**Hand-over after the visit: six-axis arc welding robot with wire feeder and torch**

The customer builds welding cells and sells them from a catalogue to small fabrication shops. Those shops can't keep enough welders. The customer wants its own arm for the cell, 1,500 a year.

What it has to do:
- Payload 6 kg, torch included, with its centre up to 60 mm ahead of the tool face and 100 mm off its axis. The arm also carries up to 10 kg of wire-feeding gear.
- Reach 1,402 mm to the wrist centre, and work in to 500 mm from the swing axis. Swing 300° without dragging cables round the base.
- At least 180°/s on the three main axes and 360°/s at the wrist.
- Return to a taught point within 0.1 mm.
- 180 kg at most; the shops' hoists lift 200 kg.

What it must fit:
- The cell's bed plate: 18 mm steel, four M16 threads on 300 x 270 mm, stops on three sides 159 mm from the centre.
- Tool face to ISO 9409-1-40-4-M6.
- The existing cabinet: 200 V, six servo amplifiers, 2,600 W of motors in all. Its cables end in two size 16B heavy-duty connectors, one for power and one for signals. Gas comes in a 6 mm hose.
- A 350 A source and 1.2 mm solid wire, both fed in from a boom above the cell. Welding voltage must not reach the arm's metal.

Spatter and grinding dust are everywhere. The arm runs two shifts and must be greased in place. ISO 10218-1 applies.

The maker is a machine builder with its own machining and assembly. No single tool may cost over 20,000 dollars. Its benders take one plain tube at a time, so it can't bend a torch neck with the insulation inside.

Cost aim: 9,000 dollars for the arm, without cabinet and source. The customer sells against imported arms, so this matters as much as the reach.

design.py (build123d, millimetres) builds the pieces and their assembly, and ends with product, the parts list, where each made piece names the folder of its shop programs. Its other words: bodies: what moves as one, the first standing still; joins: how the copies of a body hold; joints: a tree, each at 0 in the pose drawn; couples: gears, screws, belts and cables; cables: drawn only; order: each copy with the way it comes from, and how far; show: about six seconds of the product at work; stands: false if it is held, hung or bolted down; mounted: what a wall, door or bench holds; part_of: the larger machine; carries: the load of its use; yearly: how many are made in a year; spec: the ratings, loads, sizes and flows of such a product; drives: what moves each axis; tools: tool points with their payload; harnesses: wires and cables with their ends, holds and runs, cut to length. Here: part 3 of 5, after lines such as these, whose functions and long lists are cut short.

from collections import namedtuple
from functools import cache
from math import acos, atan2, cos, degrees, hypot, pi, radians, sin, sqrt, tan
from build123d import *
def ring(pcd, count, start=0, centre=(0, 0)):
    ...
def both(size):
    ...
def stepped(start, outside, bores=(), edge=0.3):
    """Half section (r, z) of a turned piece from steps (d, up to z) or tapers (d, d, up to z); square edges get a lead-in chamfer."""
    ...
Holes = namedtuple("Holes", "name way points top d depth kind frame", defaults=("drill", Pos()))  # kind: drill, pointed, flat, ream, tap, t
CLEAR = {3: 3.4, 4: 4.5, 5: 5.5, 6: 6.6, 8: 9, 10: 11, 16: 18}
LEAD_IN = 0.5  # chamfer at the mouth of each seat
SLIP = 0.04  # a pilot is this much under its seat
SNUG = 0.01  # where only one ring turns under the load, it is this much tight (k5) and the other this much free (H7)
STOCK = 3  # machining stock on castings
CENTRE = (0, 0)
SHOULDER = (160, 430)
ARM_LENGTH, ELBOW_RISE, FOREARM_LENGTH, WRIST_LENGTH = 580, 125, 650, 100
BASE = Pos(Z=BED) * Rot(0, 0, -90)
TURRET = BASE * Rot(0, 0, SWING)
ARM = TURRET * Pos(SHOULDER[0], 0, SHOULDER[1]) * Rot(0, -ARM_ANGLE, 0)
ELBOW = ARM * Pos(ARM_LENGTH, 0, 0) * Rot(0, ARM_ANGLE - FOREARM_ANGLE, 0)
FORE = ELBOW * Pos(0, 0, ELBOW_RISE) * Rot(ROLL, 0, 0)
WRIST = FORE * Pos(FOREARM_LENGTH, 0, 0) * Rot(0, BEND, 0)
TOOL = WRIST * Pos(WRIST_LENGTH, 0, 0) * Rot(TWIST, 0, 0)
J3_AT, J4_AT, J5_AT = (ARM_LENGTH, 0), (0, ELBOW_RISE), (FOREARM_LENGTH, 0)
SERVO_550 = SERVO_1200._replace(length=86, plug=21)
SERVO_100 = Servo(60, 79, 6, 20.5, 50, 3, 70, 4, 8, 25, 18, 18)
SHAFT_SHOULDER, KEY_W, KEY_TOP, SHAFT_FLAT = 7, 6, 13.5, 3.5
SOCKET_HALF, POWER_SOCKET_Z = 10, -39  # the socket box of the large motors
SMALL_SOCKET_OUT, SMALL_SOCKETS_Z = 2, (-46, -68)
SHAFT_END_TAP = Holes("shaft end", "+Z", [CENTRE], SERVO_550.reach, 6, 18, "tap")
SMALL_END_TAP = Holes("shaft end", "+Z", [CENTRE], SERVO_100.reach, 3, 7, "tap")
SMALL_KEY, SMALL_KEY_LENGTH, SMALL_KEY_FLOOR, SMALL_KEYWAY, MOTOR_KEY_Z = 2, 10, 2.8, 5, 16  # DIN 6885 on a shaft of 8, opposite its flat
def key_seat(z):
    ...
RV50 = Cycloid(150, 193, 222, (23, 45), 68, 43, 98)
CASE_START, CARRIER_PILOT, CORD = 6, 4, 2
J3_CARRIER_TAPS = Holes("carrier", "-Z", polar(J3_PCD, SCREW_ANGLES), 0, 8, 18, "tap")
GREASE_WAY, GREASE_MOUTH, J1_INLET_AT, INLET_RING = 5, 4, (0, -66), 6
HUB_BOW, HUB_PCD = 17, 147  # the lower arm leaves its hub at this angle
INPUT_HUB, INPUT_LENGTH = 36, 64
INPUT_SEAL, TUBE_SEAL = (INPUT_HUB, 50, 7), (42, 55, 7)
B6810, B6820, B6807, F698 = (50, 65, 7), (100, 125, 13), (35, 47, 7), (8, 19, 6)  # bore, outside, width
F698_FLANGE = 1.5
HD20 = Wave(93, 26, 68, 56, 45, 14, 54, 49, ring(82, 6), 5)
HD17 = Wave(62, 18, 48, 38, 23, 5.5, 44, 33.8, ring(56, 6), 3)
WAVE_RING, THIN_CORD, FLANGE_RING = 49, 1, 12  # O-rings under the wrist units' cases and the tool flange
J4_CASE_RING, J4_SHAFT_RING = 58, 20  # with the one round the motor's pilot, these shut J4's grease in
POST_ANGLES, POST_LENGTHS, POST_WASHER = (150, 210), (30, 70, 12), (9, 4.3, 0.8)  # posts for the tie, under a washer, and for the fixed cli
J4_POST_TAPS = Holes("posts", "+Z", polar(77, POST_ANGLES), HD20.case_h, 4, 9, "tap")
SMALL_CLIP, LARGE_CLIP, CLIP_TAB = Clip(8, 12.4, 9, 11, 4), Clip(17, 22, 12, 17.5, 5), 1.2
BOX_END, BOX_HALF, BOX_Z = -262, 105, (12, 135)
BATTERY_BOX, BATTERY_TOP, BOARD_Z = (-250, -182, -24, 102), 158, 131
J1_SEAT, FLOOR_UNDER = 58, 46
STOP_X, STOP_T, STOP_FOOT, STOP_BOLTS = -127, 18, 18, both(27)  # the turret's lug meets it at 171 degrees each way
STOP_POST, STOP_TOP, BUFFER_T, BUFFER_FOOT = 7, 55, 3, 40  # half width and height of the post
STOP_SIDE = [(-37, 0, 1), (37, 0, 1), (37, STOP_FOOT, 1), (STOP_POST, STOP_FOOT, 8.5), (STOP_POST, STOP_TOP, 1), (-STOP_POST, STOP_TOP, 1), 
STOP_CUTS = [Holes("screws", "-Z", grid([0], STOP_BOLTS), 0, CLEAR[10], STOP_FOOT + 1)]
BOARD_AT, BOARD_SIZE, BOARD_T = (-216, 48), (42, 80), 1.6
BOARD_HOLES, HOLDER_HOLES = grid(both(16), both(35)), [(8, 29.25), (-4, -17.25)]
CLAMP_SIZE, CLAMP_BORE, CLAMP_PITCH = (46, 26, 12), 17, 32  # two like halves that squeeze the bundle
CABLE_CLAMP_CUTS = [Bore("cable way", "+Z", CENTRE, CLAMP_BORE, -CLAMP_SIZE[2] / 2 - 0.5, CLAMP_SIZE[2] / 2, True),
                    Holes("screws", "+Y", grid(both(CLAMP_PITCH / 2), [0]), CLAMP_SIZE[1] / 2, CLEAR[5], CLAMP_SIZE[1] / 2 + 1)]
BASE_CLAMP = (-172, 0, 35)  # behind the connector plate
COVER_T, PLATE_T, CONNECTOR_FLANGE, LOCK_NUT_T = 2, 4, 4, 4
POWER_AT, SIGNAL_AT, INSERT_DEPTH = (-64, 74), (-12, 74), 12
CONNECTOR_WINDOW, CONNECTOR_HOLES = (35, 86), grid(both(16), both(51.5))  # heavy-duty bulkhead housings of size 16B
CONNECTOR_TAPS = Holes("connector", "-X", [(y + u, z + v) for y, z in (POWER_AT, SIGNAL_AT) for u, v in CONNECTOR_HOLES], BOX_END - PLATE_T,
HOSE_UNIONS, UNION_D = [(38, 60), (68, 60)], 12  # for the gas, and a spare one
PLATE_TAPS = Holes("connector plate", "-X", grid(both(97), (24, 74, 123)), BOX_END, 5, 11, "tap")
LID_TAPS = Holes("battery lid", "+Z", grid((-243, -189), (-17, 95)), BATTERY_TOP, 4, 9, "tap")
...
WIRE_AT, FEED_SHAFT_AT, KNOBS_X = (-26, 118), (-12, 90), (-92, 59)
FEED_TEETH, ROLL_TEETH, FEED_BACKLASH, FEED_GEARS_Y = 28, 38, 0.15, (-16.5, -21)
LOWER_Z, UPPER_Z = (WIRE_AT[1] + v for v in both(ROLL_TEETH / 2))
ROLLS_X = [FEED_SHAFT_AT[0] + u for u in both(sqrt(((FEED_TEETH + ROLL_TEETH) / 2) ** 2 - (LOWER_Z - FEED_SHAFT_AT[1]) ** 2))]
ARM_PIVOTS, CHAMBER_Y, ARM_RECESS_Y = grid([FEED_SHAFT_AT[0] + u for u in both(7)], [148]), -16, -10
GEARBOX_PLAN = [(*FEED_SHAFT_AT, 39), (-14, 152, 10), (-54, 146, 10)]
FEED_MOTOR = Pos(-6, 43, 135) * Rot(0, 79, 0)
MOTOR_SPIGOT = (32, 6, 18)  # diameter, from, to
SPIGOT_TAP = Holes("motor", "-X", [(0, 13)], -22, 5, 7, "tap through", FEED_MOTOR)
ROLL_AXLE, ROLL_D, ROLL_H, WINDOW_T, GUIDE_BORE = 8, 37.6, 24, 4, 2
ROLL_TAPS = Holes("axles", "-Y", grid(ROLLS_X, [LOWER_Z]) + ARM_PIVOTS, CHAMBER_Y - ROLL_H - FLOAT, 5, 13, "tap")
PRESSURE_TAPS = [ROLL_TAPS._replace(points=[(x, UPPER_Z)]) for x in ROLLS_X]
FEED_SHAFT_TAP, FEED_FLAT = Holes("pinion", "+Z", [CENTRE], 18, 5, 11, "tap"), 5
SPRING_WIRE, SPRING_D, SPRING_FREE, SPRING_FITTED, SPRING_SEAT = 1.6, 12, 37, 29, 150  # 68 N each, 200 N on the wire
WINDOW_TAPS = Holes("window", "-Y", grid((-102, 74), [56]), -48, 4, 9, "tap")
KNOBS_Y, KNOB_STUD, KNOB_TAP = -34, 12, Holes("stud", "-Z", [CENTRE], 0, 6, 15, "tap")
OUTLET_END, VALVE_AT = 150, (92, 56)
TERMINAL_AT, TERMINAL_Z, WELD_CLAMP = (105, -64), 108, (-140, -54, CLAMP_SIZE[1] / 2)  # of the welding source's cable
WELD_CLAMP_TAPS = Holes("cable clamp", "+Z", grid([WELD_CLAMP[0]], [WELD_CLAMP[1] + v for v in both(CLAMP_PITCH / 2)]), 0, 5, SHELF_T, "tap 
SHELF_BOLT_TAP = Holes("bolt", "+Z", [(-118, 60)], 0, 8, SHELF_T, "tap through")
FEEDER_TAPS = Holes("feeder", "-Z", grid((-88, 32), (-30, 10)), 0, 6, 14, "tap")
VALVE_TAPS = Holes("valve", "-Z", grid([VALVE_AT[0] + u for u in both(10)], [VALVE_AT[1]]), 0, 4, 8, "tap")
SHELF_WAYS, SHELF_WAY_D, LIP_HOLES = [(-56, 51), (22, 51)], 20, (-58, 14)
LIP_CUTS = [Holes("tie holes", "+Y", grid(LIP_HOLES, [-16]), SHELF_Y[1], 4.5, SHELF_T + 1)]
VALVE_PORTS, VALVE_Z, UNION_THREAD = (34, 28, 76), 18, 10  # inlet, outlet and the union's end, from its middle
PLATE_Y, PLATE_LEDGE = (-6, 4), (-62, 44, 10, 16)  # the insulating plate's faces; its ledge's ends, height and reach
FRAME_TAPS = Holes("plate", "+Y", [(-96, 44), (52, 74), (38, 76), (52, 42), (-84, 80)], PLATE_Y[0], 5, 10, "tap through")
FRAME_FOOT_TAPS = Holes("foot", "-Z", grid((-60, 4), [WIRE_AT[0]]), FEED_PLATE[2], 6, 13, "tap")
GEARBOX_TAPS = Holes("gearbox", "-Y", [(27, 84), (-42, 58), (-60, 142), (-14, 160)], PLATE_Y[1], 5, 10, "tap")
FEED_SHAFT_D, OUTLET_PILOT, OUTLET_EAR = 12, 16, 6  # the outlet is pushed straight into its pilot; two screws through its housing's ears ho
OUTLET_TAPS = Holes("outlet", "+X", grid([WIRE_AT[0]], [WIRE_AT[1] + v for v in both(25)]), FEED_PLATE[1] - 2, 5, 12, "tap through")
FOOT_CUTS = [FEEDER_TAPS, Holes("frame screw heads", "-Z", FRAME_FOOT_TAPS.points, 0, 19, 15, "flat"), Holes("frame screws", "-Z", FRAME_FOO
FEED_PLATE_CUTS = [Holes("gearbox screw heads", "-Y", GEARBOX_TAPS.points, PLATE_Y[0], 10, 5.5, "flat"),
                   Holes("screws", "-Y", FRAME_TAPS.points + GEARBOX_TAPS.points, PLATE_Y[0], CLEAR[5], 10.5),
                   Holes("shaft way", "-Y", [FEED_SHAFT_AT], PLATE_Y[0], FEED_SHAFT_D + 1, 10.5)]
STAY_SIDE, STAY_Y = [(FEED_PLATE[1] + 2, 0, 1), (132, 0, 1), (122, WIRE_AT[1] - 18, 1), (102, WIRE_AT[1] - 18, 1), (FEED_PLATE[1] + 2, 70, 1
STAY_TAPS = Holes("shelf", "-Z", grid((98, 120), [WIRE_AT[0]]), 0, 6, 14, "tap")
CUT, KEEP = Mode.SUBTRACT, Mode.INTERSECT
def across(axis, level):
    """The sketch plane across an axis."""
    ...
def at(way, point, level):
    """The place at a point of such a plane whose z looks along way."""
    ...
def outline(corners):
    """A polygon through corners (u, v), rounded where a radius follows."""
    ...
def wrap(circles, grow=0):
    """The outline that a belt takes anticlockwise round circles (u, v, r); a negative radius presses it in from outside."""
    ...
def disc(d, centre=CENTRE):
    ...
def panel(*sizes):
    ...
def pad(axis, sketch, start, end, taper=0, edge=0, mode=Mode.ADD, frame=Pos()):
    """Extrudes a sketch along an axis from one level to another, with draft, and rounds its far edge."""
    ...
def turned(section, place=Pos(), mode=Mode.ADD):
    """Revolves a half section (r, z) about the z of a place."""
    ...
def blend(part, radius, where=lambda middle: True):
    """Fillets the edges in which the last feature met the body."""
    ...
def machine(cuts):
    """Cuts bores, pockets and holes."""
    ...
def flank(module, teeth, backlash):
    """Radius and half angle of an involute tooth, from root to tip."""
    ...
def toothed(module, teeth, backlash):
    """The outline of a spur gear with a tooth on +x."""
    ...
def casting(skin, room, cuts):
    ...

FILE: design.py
@cache
def forearm_skin():
    side = FORE_HALF + STOCK
    with BuildPart() as skin:
        pad("Y", outline(FORE_SIDE) + disc(2 * FORK_R, J5_AT), -side, side)
        pad("Y", outline(FORK_SCOOP), *both(FORK_GAP + 1), mode=CUT)
        for _, s in SIDES:
            pad("Y", disc(68, J5_AT), s * (FORK_GAP + 2), s * (FORK_GAP - 2))
        loft([across("X", x) * panel(-y, y, -z, z, r) for x, y, z, r in NECK])
        turned([(0, FLANGE_X[0] - STOCK), (DRUM_D[1] / 2, FLANGE_X[0] - STOCK), (DRUM_D[1] / 2 - 0.5, FLANGE_X[1], 2.5), (0, FLANGE_X[1])], at("+X", CENTRE, 0))
    return skin.part


@cache
def forearm_room():
    """The motor bay with its ledges, the belt troughs and the way through the neck"""
    side = FORE_HALF + STOCK + 1
    with BuildPart() as room:
        pad("Y", panel(J6_MOTOR_X - 42, J5_MOTOR_X + LEDGES[1][0] + 0.5, *both(BAY_HALF), 5), -side, side)
        pad("Y", outline([(495, -30), (526, -28, 20), (572, 0, 6), (526, 28, 20), (495, 30)]), *both(FORK_GAP - 2))
        loft([across("X", x) * panel(-y, y, -z, z, r) for x, y, z, r in ((FLANGE_X[0] - STOCK - 1, 39, 39, 38), (282, 39, 39, 38), (305, 42, 30, 22), (330, 42, 30, 10))], ruled=True)
        for (_, s), x in zip(SIDES, (J5_MOTOR_X, J6_MOTOR_X)):
            for start, end in LEDGES:
                pad("Y", panel(x + start, x + end, -40, 40), s * (LEDGE_Y - 15), s * (LEDGE_Y + STOCK + 2), mode=CUT)
            pad("Y", panel(J5_MOTOR_X, FOREARM_LENGTH + 20, -24, 24, 20), s * (CAP_SEAT + 3), s * side)
            pad("Y", disc(CAP_PILOT - 6, J5_AT), s * (FORK_GAP - 3), s * side)
        pad("Y", panel(J6_MOTOR_X + 30, J6_MOTOR_X + 56, -10, 10), -side, 0)  # for the J5 encoder's lead
    return room.part

def make_forearm():
    return casting(forearm_skin(), forearm_room(), FOREARM_CUTS)


def cover_plan(inset, corner=FORE_COVER_CORNER):
    end, half = FOREARM_LENGTH + FORK_R - inset, FORK_R - inset
    return [(FORE_COVER_START + inset, 2 - half, corner), (400, -half, 200), (end, -half, half - 0.5), (end, half, half - 0.5), (400, half, 200), (FORE_COVER_START + inset, half - 2, corner)]


def forearm_cover_blank():
    with BuildPart() as room:
        pad("Z", outline(cover_plan(FORE_COVER_WALL, FORE_COVER_CORNER - FORE_COVER_WALL)), -2, FORE_COVER_H - 4, taper=3, edge=6)
        for bolt in FORE_COVER_BOLTS:
            pad("Z", disc(FORE_COVER_BOSS, bolt), -2, FORE_COVER_H, taper=-5, mode=CUT)
            blend(room, 2, lambda middle: middle.Z > 0)
    with BuildPart() as blank:
        pad("Z", outline(cover_plan(0)), -2, FORE_COVER_H, taper=3, edge=11)
        add(room.part, mode=CUT)
        for x, y in FORE_COVER_BOLTS:  # notches for the screw heads
            pad("Z", wrap([(x, y, 4.2), (x if y else x + 9, 1.25 * y, 5)]), FORE_COVER_SEAT + 0.5, FORE_COVER_H + 1, taper=-3, mode=CUT)
    return blank.part


def make_forearm_cover():
    with BuildPart() as cover:
        add(forearm_cover_blank())
        machine(FORE_COVER_CUTS)
    return cover.part


@cache
def wrist_skin():
    with BuildPart() as skin:
        pad("Y", disc(WRIST_D), *both(WRIST_HALF + 2))
        turned([(0, 0), (35, 0), (36, 58, 20), (RING_D / 2 - 0.5, 68, 6), (RING_D / 2 - 0.5, WRIST_FACE + 2), (0, WRIST_FACE + 2)], at("+X", CENTRE, 0))
        blend(skin, 4)
        pad("Z", disc(10), -4, 0, frame=WRIST_GREASE[0])
    return skin.part


@cache
def wrist_room():
    """Cored pockets for both reducers and the mitre gears"""
    with BuildPart() as room:
        pad("Y", disc(HD17.case - 3), J5_OUTPUT_Y + 4, WRIST_HALF + STOCK)
        pad("Y", disc(38), J5_OUTPUT_Y - J5_WALL - 2, -WRIST_HALF - STOCK)
        turned(stepped(10, [(19, CARRIER_SEAT + 2), (43, J6_SEAT + 2), (HD17.case - 5, WRIST_FACE + STOCK)], edge=0), at("+X", CENTRE, 0))
    return room.part


def make_wrist_housing():
    return casting(wrist_skin(), wrist_room(), WRIST_CUTS)


# ---------------------------------------------------------------- sheet pieces

def plate(shape, thickness, *holes):
    """A flat piece with groups of holes (diameter, points)."""
    with BuildPart() as piece:
        with BuildSketch():
            add(shape)
            for d, points in holes:
                with Locations(*points):
                    Circle(d / 2, mode=CUT)
        extrude(amount=thickness)
    return piece.part


def make_connector_plate():
    windows = [Pos(*centre) * panel(*both(CONNECTOR_WINDOW[0] / 2), *both(CONNECTOR_WINDOW[1] / 2), 2) for centre in (POWER_AT, SIGNAL_AT)]
    return plate(panel(*both(BOX_HALF), *BOX_Z, 9) - windows, PLATE_T, (CLEAR[5], PLATE_TAPS.points), (CONNECTOR_TAPS.d, CONNECTOR_TAPS.points), (UNION_D, HOSE_UNIONS))


def make_battery_lid():
    return plate(panel(*BATTERY_BOX, 7), COVER_T, (CLEAR[4], LID_TAPS.points))


def make_bottom_cover():
    """Carries the harness's greased spiral, and keeps it off the bed plate"""
    return plate(disc(280), COVER_T, (CLEAR[5], BOTTOM_TAPS.points))


def make_deck_cover():
    return plate(wrap(TURRET_PLAN, -1) & outline(DECK_EDGE).moved(Pos(X=-1)), COVER_T, (CLEAR[5], DECK_TAPS.points), (CLEAR[10], EYE_TAP.points))


def make_side_cover():
    return plate(outline(SIDE_BOX), PLATE_T, (CLEAR[5], SIDE_TAPS.points), (HEAD_HOLE, conduit_bolts(TURRET_CONDUIT)), (UNION_D, [SIDE_PLUG]))


def make_hatch_cover():
    return plate(panel(*HATCH_COVER), COVER_T, (CLEAR[5], HATCH_TAPS.points))


def make_arm_cover():
    return plate(outline(ARM_COVER), COVER_T, (CLEAR[5], ARM_TAPS.points), (HEAD_HOLE, [p for clamp in ARM_CONDUITS for p in conduit_bolts(clamp)]))


def make_elbow_cover():
    return plate(outline(ELBOW_BOX), COVER_T, (CLEAR[5], ELBOW_TAPS.points), (HEAD_HOLE, conduit_bolts(ELBOW_CONDUIT)))


def make_elbow_gasket():
    return plate(outline(ELBOW_BOX) - outline(GASKET_OPENING), FOAM_T, *GASKET_HOLES)


def make_bolt_ring():
    outside, bore, thickness = BOLT_RING
    return plate(disc(outside) - disc(bore), thickness, (CLEAR[8], J3_CARRIER_TAPS.points))


def make_swing_dog():
    return plate((disc(DOG_D[1]) - disc(DOG_D[0])) & panel(0, RIM_D, *both(DOG_HALF)), DOG_T, (CLEAR[4], DOG_TAPS.points))


def make_harness_driver():
    x, t, r, (low, high) = DRIVER_X, DRIVER_T, DRIVER_BEND, DRIVER_Z
    with BuildPart() as driver:
        pad("Y", outline([(x, low, r + t), (DRIVER_TAB, low), (DRIVER_TAB, low + t), (x + t, low + t, r), (x + t, high, r), (DRIVER_TAB, high), (DRIVER_TAB, high + t), (x, high + t, r + t)]), *both(DRIVER_HALF))
        pad("Z", outline(DRIVER_FOOT), low, low + t)
        pad("Z", outline(DRIVER_HEAD), high, high + t)
        machine([DRIVER_CLIP_TAP, Holes("screws", "+Z", DRIVER_TAPS.points, high + t, CLEAR[5], t)])
    return driver.part


def make_forearm_gasket():
    return plate(outline(cover_plan(0)) - outline(cover_plan(GASKET_W)), GASKET_T, (CLEAR[4], FORE_COVER_BOLTS))


def make_motor_plate():
    ends, width, thickness = MOTOR_PLATE
    with BuildPart() as piece:
        with BuildSketch():
            add(panel(*ends, *both(width / 2), 10))
            Circle(SERVO_100.pilot / 2 + 0.1, mode=CUT)
            with PolarLocations(SERVO_100.pcd / 2, 4, 45):
                Circle(SERVO_100.screw / 2, mode=CUT)
            with Locations(*PLATE_SLOTS), Locations(((BELT_TAKE_UP - BELT_SLACK) / 2, 0)):  # the rear slots are open
                SlotCenterToCenter(BELT_TAKE_UP + BELT_SLACK, CLEAR[4], mode=CUT)
        extrude(amount=thickness)
    return piece.part


def make_zero_mark():
    length, width, thickness = MARK_SIZE
    with BuildPart() as mark:
        with BuildSketch():
            RectangleRounded(length, width, 1)
            with GridLocations(MARK_PITCH, 0, 2, 1):
                Circle(CLEAR[3] / 2, mode=CUT)
        extrude(amount=thickness)
        with BuildSketch(Plane.XY.offset(thickness)):  # the tick
            Rectangle(0.2, width - 2)
        extrude(amount=-0.3, mode=CUT)
    return mark.part


def make_feeder_shelf():
    (y0, y1), t = SHELF_Y, SHELF_T
    with BuildPart() as shelf:
        pad("X", outline([(y0, -SHELF_LIP), (y0, 0, 2.5 * t), (y1, 0, 2.5 * t), (y1, -SHELF_LIP), (y1 - t, -SHELF_LIP), (y1 - t, -t, 1.5 * t), (y0 + t, -t, 1.5 * t), (y0 + t, -SHELF_LIP)]), *SHELF_X)
        for d, points in ((CLEAR[6], SHELF_TAPS.points + FEEDER_TAPS.points + STAY_TAPS.points), (CLEAR[4], VALVE_TAPS.points), (SHELF_WAY_D, SHELF_WAYS)):
            with Locations(*points):
                Hole(d / 2)
        machine([*LIP_CUTS, WELD_CLAMP_TAPS, SHELF_BOLT_TAP])
    return shelf.part


def make_battery_board():
    return plate(panel(*both(BOARD_SIZE[0] / 2), *both(BOARD_SIZE[1] / 2)), BOARD_T, (3.2, BOARD_HOLES), (2.6, HOLDER_HOLES))


# ---------------------------------------------------------------- turned and milled pieces

def lathe_piece(section, cuts=()):
    with BuildPart() as piece:
        with BuildSketch(Plane.XZ):
            Polygon(*section, align=None)
        revolve(axis=Axis.Z)
        machine(cuts)
    return piece.part


def make_pinion():
    with BuildPart() as pinion:
        turned(PINION)
        extrude(toothed(J1_MODULE, PINION_TEETH, BACKLASH), PINION_LENGTH, mode=KEEP)
        extrude(panel(0, KEYWAY_TOP, *both(KEY_W / 2)), PINION_LENGTH, mode=CUT)
    return pinion.part


def make_centre_gear():
    with BuildPart() as gear:
        turned(CENTRE_GEAR)
        machine(CENTRE_GEAR_CUTS)
        extrude(toothed(J1_MODULE, GEAR_TEETH, BACKLASH), GEAR_WIDTH, mode=KEEP)
    return gear.part


def make_end_washer():
    return plate(disc(END_WASHER[0]), END_WASHER[1], (CLEAR[6], [CENTRE]))


def make_cable_tube():
    return lathe_piece(CABLE_TUBE)


def make_tube_bush():
    return lathe_piece(TUBE_BUSH)


def make_stop_block():
    with BuildPart() as block:
        pad("X", outline(STOP_SIDE), *both(STOP_T / 2))
        machine(STOP_CUTS)
    return block.part


def make_stop_buffer():
    half, top = STOP_POST + BUFFER_T, STOP_TOP + BUFFER_T
    with BuildPart() as buffer:
        extrude(outline([(-half, BUFFER_FOOT, 1), (half, BUFFER_FOOT, 1), (half, top, 3), (-half, top, 3)]) - outline(STOP_SIDE), STOP_T / 2, both=True)
    return buffer.part


def make_ring_nut():
    return lathe_piece(RING_NUT, RING_NUT_CUTS + RING_NUT_LOCKS)


def make_inner_spacer():
    return lathe_piece(INNER_SPACER)


def make_shaft_spacer():
    return lathe_piece(SHAFT_SPACER)


def make_outer_spacer():
    return lathe_piece(OUTER_SPACER)


def make_bumper():
    return lathe_piece(BUMPER)


def make_j4_shaft():
    return lathe_piece(J4_SHAFT, J4_SHAFT_CUTS)


def make_j5_shaft():
    return lathe_piece(J5_SHAFT, J5_SHAFT_CUTS)


def make_mitre_shaft():
    return lathe_piece(MITRE_SHAFT, MITRE_SHAFT_CUTS)


def make_left_cap():
    return lathe_piece(LEFT_CAP, CAP_CUTS)


def make_right_cap():
    return lathe_piece(RIGHT_CAP, CAP_CUTS)


def make_bearing_carrier():
    return lathe_piece(J6_CARRIER, J6_CARRIER_CUTS)


def make_end_ring():
    return lathe_piece(END_RING, END_RING_CUTS)


def make_tool_flange():
    return lathe_piece(TOOL_FLANGE, TOOL_FLANGE_CUTS)


def make_neck_socket():
    return lathe_piece(NECK_SOCKET, SOCKET_FLATS)


def make_neck_plug():
    return lathe_piece(NECK_PLUG, NECK_PLUG_CUTS)


def make_neck_bush():
    return lathe_piece(NECK_BUSH)


def make_insulator():
    return lathe_piece(INSULATOR)


def make_nozzle_holder():
    (size, length), front = NOZZLE_HEXAGON, max(z for _, z in NOZZLE_HOLDER)
    with BuildPart() as holder:
        turned(NOZZLE_HOLDER)
        pad("Z", disc(2 * size) - hexagon(size), front, front - length, mode=CUT)
    return holder.part


def make_nozzle():
    return lathe_piece(NOZZLE)


def make_tip_holder():
    return lathe_piece(TIP_HOLDER, [GAS_HOLES, *HOLDER_FLATS])


def make_contact_tip():
    return lathe_piece(CONTACT_TIP, TIP_FLATS)


def clamp_plan(size):
    return panel(*both(size[0] / 2), 0, size[1] / 2, 1)


def clamp_half(size, cuts):
    """The half on the +y side of the cable."""
    with BuildPart() as half:
        extrude(clamp_plan(size), size[2] / 2, both=True)
        machine(cuts)
    return half.part


def make_cable_clamp():
    return clamp_half(CLAMP_SIZE, CABLE_CLAMP_CUTS)


def make_conduit_clamp():
    return clamp_half(CONDUIT_BLOCK, CONDUIT_CLAMP_CUTS)


def make_conduit_bush():
    """The half on the +y side of the harness."""
    half, (flange, thickness) = CONDUIT_BLOCK[2] / 2, BUSH_FLANGE
    with BuildPart() as bush:
        with BuildSketch(Plane.XZ):
            Polygon(*stepped(-half - thickness, [(flange, -half), (CONDUIT_D + 0.4, half), (flange, half + thickness)], [(BUSH_GRIP, half + thickness)], 0.8), align=None)
        revolve(axis=Axis.Z, revolution_arc=180)
    return bush.part


def make_feeder_foot():
    with BuildPart() as foot:
        extrude(panel(*FEED_FOOT, 3), FEED_PLATE[2])
        machine(FOOT_CUTS)
    return foot.part


def make_feeder_plate():
    x0, x1, high, reach = PLATE_LEDGE
    with BuildPart() as back:
        pad("Y", panel(*FEED_PLATE, 3), *PLATE_Y)
        pad("Y", panel(x0, x1, FEED_PLATE[2], FEED_PLATE[2] + high), PLATE_Y[1], PLATE_Y[1] + reach)
        machine(FEED_PLATE_CUTS)
    return back.part


def make_feeder_stay():
    """The insulating stay under the outlet."""
    with BuildPart() as stay:
        pad("Y", outline(STAY_SIDE), *STAY_Y)
        machine([STAY_TAPS])
    return stay.part


def make_torch_mount():
    with BuildPart() as mount:
        extrude(wrap(MOUNT_PLAN), MOUNT_T)
        turned(stepped(-MOUNT_PILOT, [(ISO_RECESS - SLIP, 1)]))
        machine(MOUNT_CUTS)
    return mount.part


def make_torch_clamp():
    with BuildPart() as clamp:
        extrude(outline(TORCH_CLAMP_PLAN), TORCH_CLAMP_H)
        machine(TORCH_CLAMP_CUTS)
        extrude(panel(0, 50, TORCH_OFFSET - SLIT / 2, TORCH_OFFSET + SLIT / 2), TORCH_CLAMP_H, mode=CUT)
    return clamp.part


def neck_tube(outside, bore, start=0, beyond=0):
    """A tube along the neck's bend."""
    with BuildPart() as tube:
        with BuildLine(Plane.YZ):
            Line((0, start), (0, NECK_RUNS[0]))
            bend = CenterArc((-NECK_R, NECK_RUNS[0]), NECK_R, 0, NECK_BEND)
            Line(bend @ 1, bend @ 1 + (bend % 1) * (NECK_RUNS[1] + beyond))
        with BuildSketch(Plane.XY.offset(start)):
            Circle(outside / 2)
            Circle(bore / 2, mode=CUT)
        sweep()
    return tube.part


def make_torch_neck():
    """The jacket; it touches nothing live."""
    return neck_tube(NECK_D, JACKET_BORE)

def make_neck_conductor():
    with BuildPart() as conductor:
        add(neck_tube(CONDUCTOR_D, CONDUCTOR_BORE, PLUG_SEAT, CREEPAGE))
        pad("Z", disc(HOLDER_THREAD), CREEPAGE - TIP_THREAD, CREEPAGE, mode=CUT, frame=NECK_END)
    return conductor.part


# ---------------------------------------------------------------- bought pieces

def servo_section(servo):
    """The square frame, with its corners cut back for the screws."""
    half, notch = servo.side / 2, servo.notch
    quarter = [(half, notch, 2), (notch, notch, servo.screw * 0.8), (notch, half, 2)]
    return outline([(*tuple(Vector(u, v).rotate(Axis.Z, a))[:2], r) for a in (0, 90, 180, 270) for u, v, r in quarter])


def servo_levels(servo):
    """Where the rotor's iron starts and ends, and where the brake ends."""
    back = servo.cap - servo.length
    return -servo.flange, back + 18, back


def large_sockets(servo):
    """Where the power and the encoder socket lie: x, and z of each."""
    return -(servo.side + servo.plug) / 2 - 1, (POWER_SOCKET_Z, POWER_SOCKET_Z - servo.plug / 2 - 10)


def small_socket(z):
    pad("X", panel(-7, 7, z - 5, z + 5, 1), 1 - SERVO_100.side / 2, -SERVO_100.side / 2 - SMALL_SOCKET_OUT)


def make_motor(servo):
    half, (front, iron, back) = servo.side / 2, servo_levels(servo)
    with BuildPart() as motor:
        pad("Z", panel(-half, half, -half, half) & disc(1.26 * servo.side), 0, front)
        pad("Z", servo_section(servo), front, back)
        turned(stepped(-1, [(servo.pilot, servo.pilot_h)], edge=0.5))
        if servo.side > 100:
            x, (power, encoder) = large_sockets(servo)
            pad("X", panel(*both(SOCKET_HALF), encoder - 6.5, power + servo.plug / 2, 4), 1 - half, x - servo.plug / 2 + 2, edge=3)
        else:
            small_socket(SMALL_SOCKETS_Z[0])
        turned(stepped(back, [(0.7 * servo.side, iron - 3), (servo.shaft + 0.06, iron), (0.5 * servo.side + 1, front), (servo.shaft + 0.06, servo.pilot_h)], edge=0), mode=CUT)
        with PolarLocations(servo.pcd / 2, 4, 45):
            Hole(CLEAR[servo.screw] / 2)
    return motor.part


def make_brake(servo):
    _, iron, back = servo_levels(servo)
    return lathe_piece(stepped(back + 1, [(0.7 * servo.side, iron - 3)], [(servo.shaft + 1, iron - 3)]))


def make_encoder(servo):
    back = servo_levels(servo)[2]
    with BuildPart() as encoder:
        pad("Z", servo_section(servo), back, -servo.length, edge=1.5)
        pad("Z", disc(0.9 * servo.side), 1 - servo.length, -servo.length - 4, edge=2.5)
        pad("Z", disc(servo.shaft + 1), back, back - 12, mode=CUT)
        if servo is SERVO_100:
            small_socket(SMALL_SOCKETS_Z[1])
    return encoder.part


def make_rotor(servo):
    front, iron, back = servo_levels(servo)
    with BuildPart() as rotor:
        turned(stepped(back - 10, [(servo.shaft, iron + 0.2), (0.5 * servo.side, front - 0.2), (servo.shaft, servo.reach)]))
        if servo.side > 100:
            pad("Z", disc(28), servo.pilot_h + 0.5, SHAFT_SHOULDER)
            pad("X", panel(*both(KEY_W / 2), 14, servo.reach - 3, 2.9), 8, KEY_TOP)
            machine([SHAFT_END_TAP])
        else:
            pad("Z", panel(SHAFT_FLAT, 5, -5, 5), 5, servo.reach, mode=CUT)
            machine([SMALL_END_TAP, key_seat(MOTOR_KEY_Z)])
    return rotor.part


def case_groove(unit):
    """Bore and level of the O-ring on a reducer's spigot."""
    return unit.case - 3, unit.flange_z[1] + 7


def flange_holes(unit, taps):
    return Holes("flange", "+Z", taps.points, unit.flange_z[1], CLEAR[taps.d], unit.flange_z[1] - unit.flange_z[0])


def make_cycloid_case(unit, holes):
    d, z = case_groove(unit)
    return lathe_piece(stepped(CASE_START, [(unit.case - 3, unit.flange_z[0]), (unit.flange, unit.flange_z[1]), (unit.case, z - 1.4), (d, z + 1.4), (unit.case, unit.length)],
                               [(unit.carrier + 0.1, 20), (unit.carrier + 8.1, unit.length - 14), (unit.carrier + 0.1, unit.length)]), [holes])


def face_groove(bore, level, inward=1, cord=CORD):
    """Cuts the groove for an O-ring into a face across z."""
    pad("Z", disc(bore + 2.4 * cord) - disc(bore - 0.4 * cord), level, level + inward * 0.8 * cord, mode=CUT)


def make_cycloid_carrier(unit, *holes):
    middle, cranks = unit.length / 2, 0.7 * unit.carrier
    hollow = [(TUBE_FLANGE[0], TUBE_FLANGE[1]), (unit.bore, TUBE_RING_Z - 1.4), (TUBE_SEAL[0] + 3.2, TUBE_RING_Z + 1.4), (unit.bore, SUN_BEARINGS[0] - 2), (60, SUN_BEARINGS[0]), (B6810[1] + SNUG, unit.length)]
    with BuildPart() as carrier:
        turned(stepped(0, [(unit.carrier, 20.05), (unit.carrier + 8, unit.length - 14.05), (unit.carrier, unit.length)], hollow if unit is RV50 else [(unit.bore, unit.length)]))
        face_groove(unit.seal, 0)
        pad("Z", disc(unit.case) - [disc(0.25 * unit.carrier, p) for p in ring(cranks, 3, 60)], middle - 1, middle + 1, mode=CUT)
        if unit is RV50:
            turned(stepped(0, [(INLET_RING + 2 * CORD, 0.8 * CORD), (GREASE_WAY, middle)], edge=0), Pos(*J1_INLET_AT), CUT)
        else:
            pad("Z", disc(unit.seal - 4), 0, 2, mode=CUT)
        machine([*holes, Holes("cranks", "+Z", ring(cranks, 3), unit.length, 8, middle)])
    return carrier.part


def make_sun():
    low, high = SUN_BEARINGS
    return lathe_piece(stepped(low, [(B6810[0] + SNUG, low + B6810[2]), (54, low + 10), (63, SUN_FLANGE - 8), (86, SUN_FLANGE), (SUN_PILOT - SLIP, high - 2), (54, high), (B6810[0] + SNUG, high + B6810[2])],
                               [(44, high + B6810[2])]), [SUN_TAPS])


def make_input_gear():
    depth = SERVO_550.reach - SHAFT_SHOULDER + 1
    with BuildPart() as gear:
        turned(stepped(0, [(INPUT_HUB, depth + 4), (20, INPUT_LENGTH)], [(SERVO_550.shaft, depth), (CLEAR[6], INPUT_LENGTH)], 0.8))
        extrude(panel(0, KEYWAY_TOP, *both(KEY_W / 2)), depth, mode=CUT)
    return gear.part


def make_wave_case(unit, *holes):
    race = unit.length - unit.plate
    with BuildPart() as case:
        turned(stepped(0, [(unit.case, unit.case_h), (unit.nose, unit.length - 2)],
                       [(unit.room, race - 2), (unit.output - 1, race - 0.05), (unit.output + 4.1, race + 2.05), (unit.output + 0.1, unit.length - 2)]))
        if unit is HD17:
            face_groove(WAVE_RING, 0, cord=THIN_CORD)
        else:
            face_groove(J4_CASE_RING, 0)
        machine(holes)
    return case.part


def case_holes(unit):
    return Holes("case", "+Z", unit.bolts, unit.case_h, CLEAR[unit.screw], unit.case_h)


def make_flexspline(unit, taps, bore):
    """The cup and the output flange, with the inner race of the crossed roller bearing."""
    race = unit.length - unit.plate
    with BuildPart() as cup:
        turned(stepped(5, [(unit.output - 2, race), (unit.output + 4, race + 2), (unit.output, unit.length)], [(unit.cam + 0.2, race), (bore, unit.length)], 0.2))
        if unit is HD20:
            face_groove(J4_SHAFT_RING, unit.length, -1)
        machine([taps])
    return cup.part


def make_wave_generator(unit, start, shaft_end):
    """The cam on its hub; the shaft's flat drives it, and an end screw draws it home."""
    with BuildPart() as cam:
        turned(stepped(start, [(SHAFT_COLLAR, start + 1), (16, 6), (unit.cam, 14)], [(CLEAR[3], 14)], 0.2))
        pad("Z", disc(F698[0] + 0.02), start, shaft_end - 5.5, mode=CUT)
        pad("Z", disc(F698[0] + 0.02) & panel(-5, SHAFT_FLAT + 0.02, -5, 5), start, shaft_end, mode=CUT)
        pad("Z", disc(6.5), shaft_end + CAM_WEB, 15, mode=CUT)
    return cam.part


def make_ring(bearing, outer):
    bore, outside, width = bearing
    split, track = bore + 0.32 * (outside - bore), bore + 0.55 * (outside - bore)
    if not outer:
        return lathe_piece(stepped(0, [(split, 0.3 * width), (track, 0.7 * width), (split, width)], [(bore, width)]))
    flange = [(outside + 2 * F698_FLANGE, F698_FLANGE)] if bearing is F698 else []
    return lathe_piece(stepped(0, flange + [(outside, width)], [(track - 0.6, 0.3 * width - 0.03), (track + 0.06, 0.7 * width + 0.03), (track - 0.6, width)]))


def make_lip_seal(seal):
    shaft, outside, width = seal
    r, rim = shaft / 2, outside / 2
    return lathe_piece([(r + 1.5, 0), (rim, 0), (rim, width), (rim - 1.5, width), (rim - 1.5, 1.5), (r + 2.5, 1.5), (r + 2, width - 1), (r + 0.5, width - 1), (r - 0.15, width - 2.5)])


def make_o_ring(name):
    bore, cord, _ = O_RINGS[name]
    with BuildPart() as seal:
        Torus((bore + cord) / 2, cord / 2)
    return seal.part


def small_keyway(start, end):
    pad("Z", panel(-SMALL_KEYWAY, 0, *both(SMALL_KEY / 2)), start, end, mode=CUT)


def make_mitre_gear():
    """The pitch cone's apex is the origin."""
    pitch = MITRE_TEETH / 2
    cone = pitch * sqrt(2)
    side = [(pitch + (r - cone) / sqrt(2), a * r, pitch - (r - cone) / sqrt(2)) for r, a in flank(1, 2 * cone, 0.12)]
    heel = [Vector(x, -y, z) for x, y, z in side] + [Vector(p) for p in side[::-1]]
    heel = [heel[0] + Vector(-0.3, 0, 0.3), *heel, heel[-1] + Vector(-0.3, 0, 0.3)]
    (root, _, back), toe = side[0], 0.7
    with BuildPart() as gear:
        turned([(4.01, toe * back), (toe * root, toe * back), (root, back), (8, back + root - 8), (8, MITRE_BACK), (4.01, MITRE_BACK)])
        with PolarLocations(0, MITRE_TEETH):
            add(Solid.make_loft([Wire.make_polygon([p * f for p in heel]) for f in (toe + 0.01, 0.99)], ruled=True))
        small_keyway(0, MITRE_BACK)
        machine([MITRE_TAP])
    return gear.part


def make_pulley():
    """The belt runs round z = 0; a boss on one side bears on the bearing, and the hub is on the other."""
    half, (groove, deep) = PULLEY_W / 2, BELT_GROOVE
    with BuildPart() as pulley:
        turned(stepped(OUTER_BEARING - BELT_Y, [(SHAFT_COLLAR, -half - 1), (32, -half), (PULLEY_D, half), (32, half + 1), (PULLEY_HUB, half + 6)], [(F698[0] + 0.02, half + 6)], 0.2))
        with BuildSketch(), PolarLocations(PULLEY_D / 2 - deep + groove / 2, PULLEY_TEETH, 180 / PULLEY_TEETH):
            Circle(groove / 2)
        extrude(amount=half, both=True, mode=CUT)
        small_keyway(-half - 2, half + 6)
        machine([PULLEY_TAP])
    return pulley.part


def make_belt(span):
    with BuildPart() as belt:
        with BuildSketch(), Locations((-span / 2, 0)):
            SlotCenterToCenter(span, PULLEY_D + 2.2)
            SlotCenterToCenter(span, PULLEY_D, mode=CUT)
        extrude(amount=BELT_WIDTH / 2, both=True)
    return belt.part


def make_key():
    with BuildPart() as key:
        pad("X", panel(*both(SMALL_KEY / 2), *both(SMALL_KEY_LENGTH / 2 - 0.05), 0.95), -SMALL_KEY_FLOOR, -SMALL_KEY_FLOOR - SMALL_KEY)
    return key.part


def hexagon(flats):
    return outline(ring(flats / cos(pi / 6), 6))


def clip_eye(clip):
    return clip.offset, 0, clip.outside / 2


def make_clip(clip):
    eye, half = clip_eye(clip)[::2], clip.width / 2
    with BuildPart() as band:
        pad("Y", disc(clip.outside, eye), -half, half)
        pad("Z", outline([(-half, -half, half - 0.1), (clip.offset + 1, -half), (clip.offset + 1, half), (-half, half, half - 0.1)]) - disc(clip.screw + 0.3), 0, CLIP_TAB)
        pad("Y", disc(clip.bore, eye), -half, half, mode=CUT)
    return band.part


def make_wave_washer():
    (outside, bore, thickness), turns = WAVE_WASHER, [radians(a) for a in range(0, 360, 15)]
    swing = (SPRING_ROOM + 0.2 - thickness) / 2
    rims = [Edge.make_spline([Vector(d / 2 * cos(a), d / 2 * sin(a), swing * (1 + cos(3 * a)) - 0.1) for a in turns], periodic=True, parameters=list(range(len(turns) + 1))) for d in (outside, bore)]
    with BuildPart() as washer:
        add(Solid.extrude(Face.make_surface_from_curves(*rims), (0, 0, thickness)))
    return washer.part


def make_grease_nipple():
    with BuildPart() as nipple:
        turned(stepped(-5.5, [(6, 3), (4.6, 6), (4.6, 6.5, 7.5), (6.5, 8.5), (6.5, 4, 10.5)], edge=0))
        pad("Z", hexagon(7), 0, 3)
    return nipple.part


def post_tap(length, d=4):
    return Holes("post", "+Z", [CENTRE], length, d, 2 * d + 1, "tap")


def make_tie_post(length, d=4, size=7):
    with BuildPart() as post:
        pad("Z", hexagon(size), 0, length)
        pad("Z", disc(d), 0, -size)
        machine([post_tap(length, d)])
    return post.part


def make_eye_bolt():
    with BuildPart() as bolt:
        turned([(0, -17), (5, -17), (5, 0), (12.5, 0), (12.5, 3), (7, 9), (0, 9)])
        with Locations(Pos(0, 0, 24) * Rot(0, 0, 70) * Rot(90, 0, 0)):
            Torus(17.5, 4.5)
    return bolt.part


def make_hose_union():
    with BuildPart() as union:
        pad("Z", hexagon(17), 0, 12)
        turned(stepped(-14, [(10, -8), (UNION_D, 1), (13, 26)]))
        Hole(2)
    return union.part


def make_blanking_plug():
    with BuildPart() as plug:
        pad("Z", hexagon(19), 0, 8)
        pad("Z", disc(UNION_D), 0, -8)
        pad("Z", hexagon(8), 3, 8, mode=CUT)
    return plug.part


def make_lock_nut():
    with BuildPart() as nut:
        pad("Z", hexagon(17), 0, LOCK_NUT_T)
        Hole(UNION_D / 2)
    return nut.part


def make_base_connector():
    """Bulkhead housing with its hood and gland."""
    with BuildPart() as housing:
        pad("Z", panel(-22.5, 22.5, -56.5, 56.5, 4), 0, CONNECTOR_FLANGE)
        pad("Z", panel(-22, 22, -47, 47, 6), CONNECTOR_FLANGE, 28)
        pad("Z", panel(-21, 21, -46, 46, 12), 28, 68, taper=5, edge=6)
        pad("Z", hexagon(30), 68, 80)
        with Locations(*CONNECTOR_HOLES):
            Hole(CLEAR[4] / 2)
    return housing.part


def make_connector_insert():
    with BuildPart() as insert:
        pad("Z", panel(*both(CONNECTOR_WINDOW[0] / 2 - 1), *both(CONNECTOR_WINDOW[1] / 2 - 1), 2), 0, -INSERT_DEPTH)
    return insert.part


def make_grommet(hole, wall, bore):
    return lathe_piece(stepped(-wall - 2, [(hole + 3, -wall), (hole, 0), (hole + 3, 2)], [(bore, 2)], 0.6))


def make_feeder_frame():
    """The insulating roll housing with its wire guides, axles and the studs of the knobs."""
    x0, x1, z0, z1 = FEED_PLATE
    with BuildPart() as frame:
        pad("Y", panel(x0 + 2, x1 - 2, z0, z1, 5), PLATE_Y[0], WINDOW_TAPS.top)
        pad("Y", panel(x0 + 12, x1 - 14, z0 + 34, z1 - 10, 8), CHAMBER_Y, WINDOW_TAPS.top, mode=CUT)
        pad("Y", panel(x0 + 12, x1 - 14, UPPER_Z - 10, z1 - 10, 8), ARM_RECESS_Y, CHAMBER_Y, mode=CUT)
        for start, end in ((x0 - 22, ROLLS_X[0] - 16), (ROLLS_X[0] + 16, ROLLS_X[1] - 16), (ROLLS_X[1] + 16, x1 - 4)):
            pad("X", disc(9, WIRE_AT), start, end)
        pad("Y", panel(ROLLS_X[0] + 24, ROLLS_X[1] - 24, WIRE_AT[1] - 8, WIRE_AT[1] + 8), CHAMBER_Y, -32)
        for x in KNOBS_X:
            pad("Z", disc(SPRING_D + 2, (x, KNOBS_Y)), z1 - 20, z1, mode=CUT)
            pad("Z", disc(KNOB_TAP.d, (x, KNOBS_Y)), z0 + 30, SPRING_SEAT + SPRING_FITTED + KNOB_STUD)
        for point in ROLL_TAPS.points:
            pad("Y", disc(ROLL_AXLE, point), ARM_RECESS_Y, ROLL_TAPS.top)
        pad("Y", disc(FEED_TEETH + 3, FEED_SHAFT_AT), PLATE_Y[0], CHAMBER_Y, mode=CUT)
        pad("X", disc(GUIDE_BORE, WIRE_AT), x0 - 22, x1, mode=CUT)
        pad("X", disc(OUTLET_PILOT, WIRE_AT), x1 - 2, x1 - 13, mode=CUT)
        machine([FRAME_TAPS, FRAME_FOOT_TAPS, ROLL_TAPS, WINDOW_TAPS, OUTLET_TAPS])
    return frame.part


def make_pressure_arm(k):
    pivot, roll, knob, back = ARM_PIVOTS[k], PRESSURE_TAPS[k].points[0], KNOBS_X[k], ARM_RECESS_Y - 0.1
    plan = [(*roll, 8), (*pivot, 5.5), (knob, SPRING_SEAT - 4, 3.5)]
    with BuildPart() as arm:
        pad("Y", wrap(plan[::-1] if k else plan), back, CHAMBER_Y)
        pad("Y", disc(12, pivot), back, CHAMBER_Y - ROLL_H)
        pad("Y", disc(ROLL_AXLE, roll), CHAMBER_Y, ROLL_TAPS.top)
        pad("Z", panel(knob - 8, knob + 8, KNOBS_Y - 8, back) - disc(8, (knob, KNOBS_Y)), SPRING_SEAT - 8, SPRING_SEAT)
        pad("Y", disc(ROLL_AXLE + SLIP, pivot), back, ROLL_TAPS.top, mode=CUT)
        machine([PRESSURE_TAPS[k]])
    return arm.part


def make_pressure_spring():
    return lathe_piece(stepped(0, [(SPRING_D, SPRING_FITTED)], [(SPRING_D - 2 * SPRING_WIRE, SPRING_FITTED)], 0))


def make_feed_roll():
    """Its gear, the V groove for the wire, and its hub."""
    start, groove, (gear, gear_end) = -CHAMBER_Y, -WIRE_AT[0], (-y for y in FEED_GEARS_Y)
    root = ROLL_TEETH - WELD_WIRE * sqrt(2)
    half = (ROLL_D - root) / 2
    with BuildPart() as roll:
        turned(stepped(start, [(14, gear_end), (ROLL_D, groove - half), (ROLL_D, root, groove), (root, ROLL_D, groove + half), (ROLL_D, groove + 8), (14, start + ROLL_H)], edge=0))
        pad("Z", toothed(1, ROLL_TEETH, FEED_BACKLASH), gear, gear_end)
        Hole((ROLL_AXLE + SLIP) / 2)
    return roll.part


def feed_shaft_end(play=0):
    return disc(FEED_SHAFT_D + play) & panel(-10, FEED_FLAT + play / 2, -10, 10)


def make_feed_pinion():
    """It insulates the gear motor from the rolls."""
    gear, gear_end = (-y for y in FEED_GEARS_Y)
    with BuildPart() as pinion:
        pad("Z", disc(22), 1 - PLATE_Y[0], gear)
        pad("Z", toothed(1, FEED_TEETH, FEED_BACKLASH), gear, gear_end)
        pad("Z", feed_shaft_end(0.02), 0, FEED_SHAFT_TAP.top, mode=CUT)
        Hole(CLEAR[5] / 2)
    return pinion.part


def make_feeder_shaft():
    with BuildPart() as shaft:
        turned(stepped(-50, [(FEED_SHAFT_D, -40), (30, -30), (FEED_SHAFT_D, 1 - PLATE_Y[0])], edge=0))
        pad("Z", feed_shaft_end(), 0, FEED_SHAFT_TAP.top)
        machine([FEED_SHAFT_TAP])
    return shaft.part


def make_feeder_knob():
    with BuildPart() as knob:
        pad("Z", disc(25), 0, 35, edge=2)
        with Locations((0, 0, 35)), PolarLocations(13, 12):
            Cylinder(1.5, 50, mode=CUT)
        machine([KNOB_TAP])
    return knob.part


def make_feeder_window():
    x0, x1, z0, z1 = FEED_PLATE
    with BuildPart() as window:
        pad("Y", panel(x0 + 2, x1 - 2, z0 + 4, z1, 5), WINDOW_TAPS.top, WINDOW_TAPS.top - WINDOW_T, edge=2)
        machine([Holes("screws", "+Y", WINDOW_TAPS.points, WINDOW_TAPS.top, CLEAR[4], WINDOW_T)])
    return window.part


def make_feeder_gearbox():
    with BuildPart() as box:
        pad("Y", wrap(GEARBOX_PLAN), 4, 68, edge=4)
        pad("Y", wrap(GEARBOX_PLAN, 1) - wrap(GEARBOX_PLAN, -0.6), 59, 59.8, mode=CUT)  # the lid's seam
        for point in GEARBOX_TAPS.points:
            inward = Vector(point) + (Vector(-20, 110) - Vector(point)).normalized() * 10
            pad("Y", wrap([(*point, 6), (inward.X, inward.Y, 7)]), 4, 63, edge=1)
            pad("Y", disc(8, point), 63, 66, edge=1)  # the lid's screws
            pad("Y", Pos(*point) * hexagon(3), 64, 66, mode=CUT)
        pad("Y", disc(16, FEED_SHAFT_AT), 68, 72, edge=2)
        for x in (8, -34):
            pad("Y", wrap([(x, 80, 2.5), (x - 22, 146, 2.5)]), 67, 71, edge=1)
        pad("Z", disc(44), -8, MOTOR_SPIGOT[2], frame=FEED_MOTOR)
        turned(stepped(-50.1, [(FEED_SHAFT_D + 0.06, -40.05), (30.1, -29.95), (FEED_SHAFT_D + 0.06, 0)], edge=0), at("-Y", FEED_SHAFT_AT, 0), CUT)
        turned(stepped(MOTOR_SPIGOT[1] - 0.5, [(MOTOR_SPIGOT[0] + SLIP, MOTOR_SPIGOT[2]), (63, 60)], edge=0), FEED_MOTOR, mode=CUT)
        machine([GEARBOX_TAPS, SPIGOT_TAP])
    return box.part


def make_feeder_motor():
    with BuildPart() as motor:
        turned(stepped(MOTOR_SPIGOT[1], [MOTOR_SPIGOT[::2], (62, 84), (70, 90), (76, 150)], edge=2), FEED_MOTOR)
        pad("X", panel(-9, 9, 28, 46, 3), -28, -41, edge=1.5, frame=FEED_MOTOR)  # terminal box
        pad("X", panel(-4, 4, 45, 92), -28, -37, edge=3, frame=FEED_MOTOR)  # duct of the brushes' leads
        pad("X", panel(-4, 4, 91, 97, 1), -36, -44, edge=0.8, frame=FEED_MOTOR)  # the band's buckle
    return motor.part


def make_feeder_outlet():
    """The brass block that takes current, gas and wire into the torch cable, with the terminal for the welding source's cable."""
    x, y = TERMINAL_AT
    with BuildPart() as block:
        pad("X", Pos(*WIRE_AT) * panel(-14, 14, -14, 14, 2), FEED_PLATE[1] - 2, 124)
        pad("X", disc(20, WIRE_AT), 124, OUTLET_END)
        turned(stepped(-9, [(OUTLET_PILOT - 0.1, 1)], edge=0.8), at("+X", WIRE_AT, OUTLET_TAPS.top))
        pad("Z", panel(x - 9, x + 9, y - 9, WIRE_AT[0], 2), TERMINAL_Z, TERMINAL_Z + 20)
        pad("X", disc(GUIDE_BORE, WIRE_AT), 0, OUTLET_END, mode=CUT)
    return block.part


def make_outlet_housing():
    """It covers block and terminal."""
    x, y = TERMINAL_AT
    with BuildPart() as housing:
        pad("X", Pos(*WIRE_AT) * panel(-18, 18, -18, 18, 3), FEED_PLATE[1] - 2, 128)
        pad("X", disc(26, WIRE_AT), 128, OUTLET_END)
        pad("Z", panel(x - 11.5, x + 11.5, y - 11.5, WIRE_AT[0], 4), TERMINAL_Z - 7, TERMINAL_Z + 23, edge=2)
        pad("Z", disc(19, TERMINAL_AT), TERMINAL_Z - 7, TERMINAL_Z, mode=CUT)
        pad("X", Pos(*WIRE_AT) * panel(-12, 12, -32, 32, 7) - [disc(CLEAR[5], p) for p in OUTLET_TAPS.points], OUTLET_TAPS.top, OUTLET_TAPS.top + OUTLET_EAR)
        pad("X", disc(OUTLET_PILOT, WIRE_AT), 0, OUTLET_END, mode=CUT)
        add(make_feeder_outlet(), mode=CUT)
    return housing.part


def make_gas_valve():
    (x, y), (inlet, outlet, _) = VALVE_AT, VALVE_PORTS
    with BuildPart() as valve:
        pad("Z", Pos(x, y) * panel(-19, 19, -14, 14, 2), 0, 32)
        pad("X", Pos(y, VALVE_Z) * hexagon(14), x - inlet, x + outlet)
        pad("X", disc(UNION_THREAD, (y, VALVE_Z)), x + outlet, x + outlet - 9, mode=CUT)
        machine([VALVE_TAPS])
    return valve.part


def make_valve_union():
    with BuildPart() as union:
        turned(stepped(-8, [(UNION_THREAD, 0), (12, 34), (8, VALVE_PORTS[2] - VALVE_PORTS[1])]))
        pad("Z", hexagon(14), 0, 6)
        pad("Z", hexagon(15), 16, 32, edge=1)
        Hole(2)
    return union.part


def make_valve_coil():
    with BuildPart() as coil:
        pad("Z", Pos(*VALVE_AT) * panel(-16, 16, -13, 13, 4), 32, 62, edge=2)
    return coil.part


def make_neck_sleeve():
    return neck_tube(*NECK_SLEEVE, -CREEPAGE, CREEPAGE)


def make_neck_liner():
    with BuildPart() as liner:
        add(neck_tube(LINER_D, LINER_BORE, PLUG_BACK, TIP_BACK))
        pad("Z", panel(-4.6, 4.6, -2.1, 2.1, 1.5) - disc(LINER_BORE), PLUG_BACK, PLUG_BACK - NIPPLE_T)
    return liner.part


def make_shock_sensor():
    """Its flange seats on the clamp, over the dowel."""
    back, boot, _ = SENSOR_Z
    with BuildPart() as sensor:
        turned(stepped(SENSOR_TAIL, [(24, back), (HOLDER_D, boot)], edge=1))
        pad("Z", wrap([(0, 0, 27), (0, -SENSOR_DOWEL_R, 5)]) - disc(SENSOR_DOWEL[0] + 0.02, (0, -SENSOR_DOWEL_R)), SENSOR_SEAT, boot)
        pad("Z", wrap([(0, 24, 4), (0, SENSOR_LEAD_R, 4)]), SENSOR_SEAT, boot)
        pad("Z", disc(7, (0, SENSOR_LEAD_R)), SENSOR_SEAT, SENSOR_SEAT - 8, edge=1)
        Hole(CONTACT_SLEEVE / 2)
    return sensor.part


def make_sensor_boot():
    """The boot, with the insulating sleeve and nose round the contact."""
    _, start, nose = SENSOR_Z
    return lathe_piece(stepped(SENSOR_TAIL, [(CONTACT_SLEEVE, start), (56, start + 9), (52, start + 12), (56, nose - 10), (56, 44, nose), (SOCKET_THREAD, NOSE_END)],
                               [(CONTACT_D, CONTACT_Z[0]), (NOSE_BORE, NOSE_END)], 0.8))


def make_sensor_contact():
    """It takes current, gas and wire from the cable to the neck's plug"""
    (head, mouth), (cone, cone_end), (small, large) = CONTACT_Z, (NECK_START + z for z in CONE_Z), CONE_D
    bores = [(PLUG_BORE, NECK_START + PLUG_BACK - NIPPLE_T - 0.2), (PLUG_TAIL, NECK_RING_Z - 1.4), (PLUG_TAIL + 1.6 * CORD, NECK_RING_Z + 1.4), (PLUG_TAIL, cone - 1),
             (small, cone), (small, small + (large - small) * (mouth - cone) / (cone_end - cone), mouth)]
    with BuildPart() as contact:
        turned(stepped(SENSOR_TAIL, [(CONTACT_D, head), (NOSE_BORE, mouth)], bores, 0))
        pad("Z", panel(*both(NECK_KEY / 2 - 0.01), NECK_KEY_R + 0.2, NOSE_BORE / 2 - 0.3), mouth, mouth + 9)
    return contact.part


HEADS = {"ISO4762": {3: (5.5, 3, 2.5), 4: (7, 4, 3), 5: (8.5, 5, 4), 6: (10, 6, 5), 8: (13, 8, 6), 10: (16, 10, 8), 16: (24, 16, 14)},
         "ISO7380": {4: (7.6, 2.2, 2.5), 5: (9.5, 2.75, 3), 6: (10.5, 3.3, 4)}, "ISO4026": {3: (3, 0, 1.5), 4: (4, 0, 2), 5: (5, 0, 2.5), 6: (6, 0, 3), 10: (10, 0, 5)}}  # across, high, key


@cache
def make_screw(standard, d, length):
    head, high, key = HEADS[standard][d]
    crown = {"ISO4762": [(head / 2, 0), (head / 2, 0.9 * high), (head / 2 - 0.1 * high, high)], "ISO7380": [(head / 2, 0), (head / 2, 0.2 * high), (0.42 * head, 0.65 * high), (0.28 * head, high)], "ISO4026": []}
    with BuildPart() as screw:
        turned([(0, -length), (0.4 * d, -length), (d / 2, 0.1 * d - length), (d / 2, 0), *crown[standard], (0, high)])
        pad("Z", hexagon(key), high, high - (0.55 * high or d / 2), mode=CUT)
    return screw.part


def make_dowel(d, length):
    return lathe_piece(stepped(0, [(d, length)], edge=0.5))


def make_diamond_pin(d, length, shank, head):
    """A round shank, and a diamond end with its lands toward y."""
    tip = sqrt(head.d ** 2 - head.land ** 2) / 2 * head.width / (head.width - head.land)
    with BuildPart() as dowel:
        turned(stepped(0, [(d, shank), (head.neck, shank + head.run_out), (head.d, length)], edge=LEAD_IN))
        pad("Z", disc(2 * d) - outline([(head.width / 2, 0), (0, tip), (-head.width / 2, 0), (0, -tip)]), shank + head.run_out, length, mode=CUT)
    return dowel.part


def make_washer(outside, bore, thickness):
    return lathe_piece(stepped(0, [(outside, thickness)], [(bore, thickness)], 0))


# ---------------------------------------------------------------- places

def on(body, *places):
    return [(body, place) for place in places]


def shifted(placed, move):
    return [(body, place * move) for body, place in placed]


def meshed(turn, toward, teeth, driven_teeth):
    """The turn of a gear that lies in a direction from its driver."""
    return toward + 180 + (180 - (turn - toward) * teeth) / driven_teeth


FLIP = Rot(180, 0, 0)
J1_CARRIER, J1_CASE = BASE * Pos(Z=J1_SEAT), TURRET * Pos(Z=J1_SEAT)
J2_CARRIER, J2_CASE = TURRET * at("-Y", SHOULDER, J2_SEAT), ARM * at("-Y", CENTRE, J2_SEAT) * Rot(Z=HUB_BOW)

J3_CARRIER, J3_CASE = ARM * at("+Y", J3_AT, J3_SEAT), ELBOW * at("+Y", CENTRE, J3_SEAT)
J4_CASE, J4_OUTPUT = ELBOW * at("+X", J4_AT, J4_SEAT), FORE * at("+X", CENTRE, J4_SEAT)
J5_CASE, J5_OUTPUT = FORE * at("-Y", J5_AT, FORK_GAP), WRIST * at("-Y", CENTRE, FORK_GAP)
J6_CASE, J6_OUTPUT = WRIST * at("+X", CENTRE, J6_SEAT), TOOL * at("+X", CENTRE, J6_SEAT - WRIST_LENGTH)
M1 = TURRET * at("-Z", J1_MOTOR_AT, J1_MOTOR_Z) * Rot(Z=-90)
M2 = TURRET * at("-Y", SHOULDER, J2_MOTOR_Y)
M3 = ELBOW * at("-Y", CENTRE, J3_MOTOR_Y)
M4 = ELBOW * at("+X", J4_AT, BARREL_X[0])
M4_CASE = M4 * Rot(Z=-90)  # sockets upward
M5 = FORE * at("+Y", (J5_MOTOR_X, 0), LEDGE_Y)
M6 = FORE * at("-Y", (J6_MOTOR_X, 0), -LEDGE_Y)
ROTOR1 = M1 * Rot(Z=180 / PINION_TEETH + 90)  # a gap of the pinion faces the centre gear
LEFT_AXLE, RIGHT_AXLE, J6_AXLE = FORE * at("+Y", J5_AT, 0), FORE * at("-Y", J5_AT, 0), WRIST * at("+X", CENTRE, 0)
MITRES = {"J6 cross shaft": WRIST * at("-Y", CENTRE, 0), "J6 shaft": J6_AXLE * Rot(Z=180 / MITRE_TEETH)}
J4_SHAFT_AT = J4_OUTPUT * Pos(Z=HD20.length)
POWER_INLET, SIGNAL_INLET = (BASE * at("-X", centre, BOX_END - PLATE_T) for centre in (POWER_AT, SIGNAL_AT))
FEEDER = ELBOW * SHELF
FLANGE = TOOL * at("+X", CENTRE, 0)
TORCH = FLANGE * Pos(*TORCH_AT)
NECK_FOOT = TORCH * Pos(Z=NECK_START)
TORCH_HEAD = NECK_FOOT * NECK_END
MARKS = [("turret", TURRET * J1_MARK), ("turret", TURRET * J2_MARK), ("elbow", ELBOW * J3_MARK), ("elbow", ELBOW * J4_MARK), ("forearm", FORE * DRUM_MARK),
         ("base", BASE * BASE_MARK), *[("lower arm", ARM * frame) for frame in ARM_MARKS]]
BUMPERS = [ARM * at(tap.way, tap.points[0], tap.top) for tap in BUMPER_TAPS]
CABLE_CLAMPS = [(body, frame * at(way, CENTRE, 0) * Rot(Z=half))
                for body, frame, way in (("base", BASE * Pos(*BASE_CLAMP), "+X"), ("turret", TURRET * Pos(*TURRET_CLAMP), "-Y"), ("elbow", FEEDER * Pos(*WELD_CLAMP), "+X")) for half in (180, 0)]
FEED_SHAFT, FEED_ROLLS = FEEDER * at("-Y", FEED_SHAFT_AT, 0), {}
for pair, x in zip(("rear", "front"), ROLLS_X):
    lower = meshed(0, degrees(atan2(LOWER_Z - FEED_SHAFT_AT[1], x - FEED_SHAFT_AT[0])), FEED_TEETH, ROLL_TEETH)
    for level, z, turn in (("lower", LOWER_Z, lower), ("upper", UPPER_Z, meshed(lower, 90, ROLL_TEETH, ROLL_TEETH))):
        FEED_ROLLS[f"{level} {pair} roll"] = FEEDER * at("-Y", (x, z), 0) * Rot(Z=turn)
DRUM_BEARINGS = [FORE * at("+X", CENTRE, x) for x in (J4_BEARING_X, BARREL_X[1] - B6820[2])]
TIE_POST, CLIP_POST = (J4_CASE * at("+Z", p, J4_POST_TAPS.top) * Rot(Z=a) for p, a in zip(J4_POST_TAPS.points, POST_ANGLES))
SHAFT_POST = J4_SHAFT_AT * at("-Y", SHAFT_POST_TAP.points[0], SHAFT_POST_TAP.top)
COIL_CLIPS = [("elbow", CLIP_POST * Pos(Z=POST_LENGTHS[1]) * Rot(Z=195)), ("forearm", SHAFT_POST * Pos(Z=POST_LENGTHS[2]) * Rot(Z=-90))]
SPIRAL_CLIP = TURRET * DRIVER * at("-Z", DRIVER_CLIP_TAP.points[0], DRIVER_CLIP_TAP.top) * Rot(Z=DRIVER_CLIP_TURN)
SPIRAL_CLIPS = [("turret", SPIRAL_CLIP), ("base", BASE * at("-Z", OUTER_CLIP_TAP.points[0], OUTER_CLIP_TAP.top) * Rot(Z=174 - OUTER_CLIP_ANGLE))]
BULKHEADS = on("base", *[BASE * at("-X", p, BOX_END - PLATE_T) for p in HOSE_UNIONS]) + on("turret", TURRET * at("-Y", SIDE_PLUG, SIDE_FACE - PLATE_T))
CONDUIT_SEATS = [("turret", TURRET, TURRET_CONDUIT, SIDE_FACE), *[("lower arm", ARM, clamp, ARM_FACE) for clamp in ARM_CONDUITS], ("elbow", ELBOW, ELBOW_CONDUIT, ELBOW_CLAMP_FACE)]
CONDUIT_CLAMPS = [(body, frame * Pos(x, face + CONDUIT_DEPTH, z) * Rot(Y=90 - heading) * Rot(Z=half)) for body, frame, ((x, z), heading), face in CONDUIT_SEATS for half in (0, 180)]
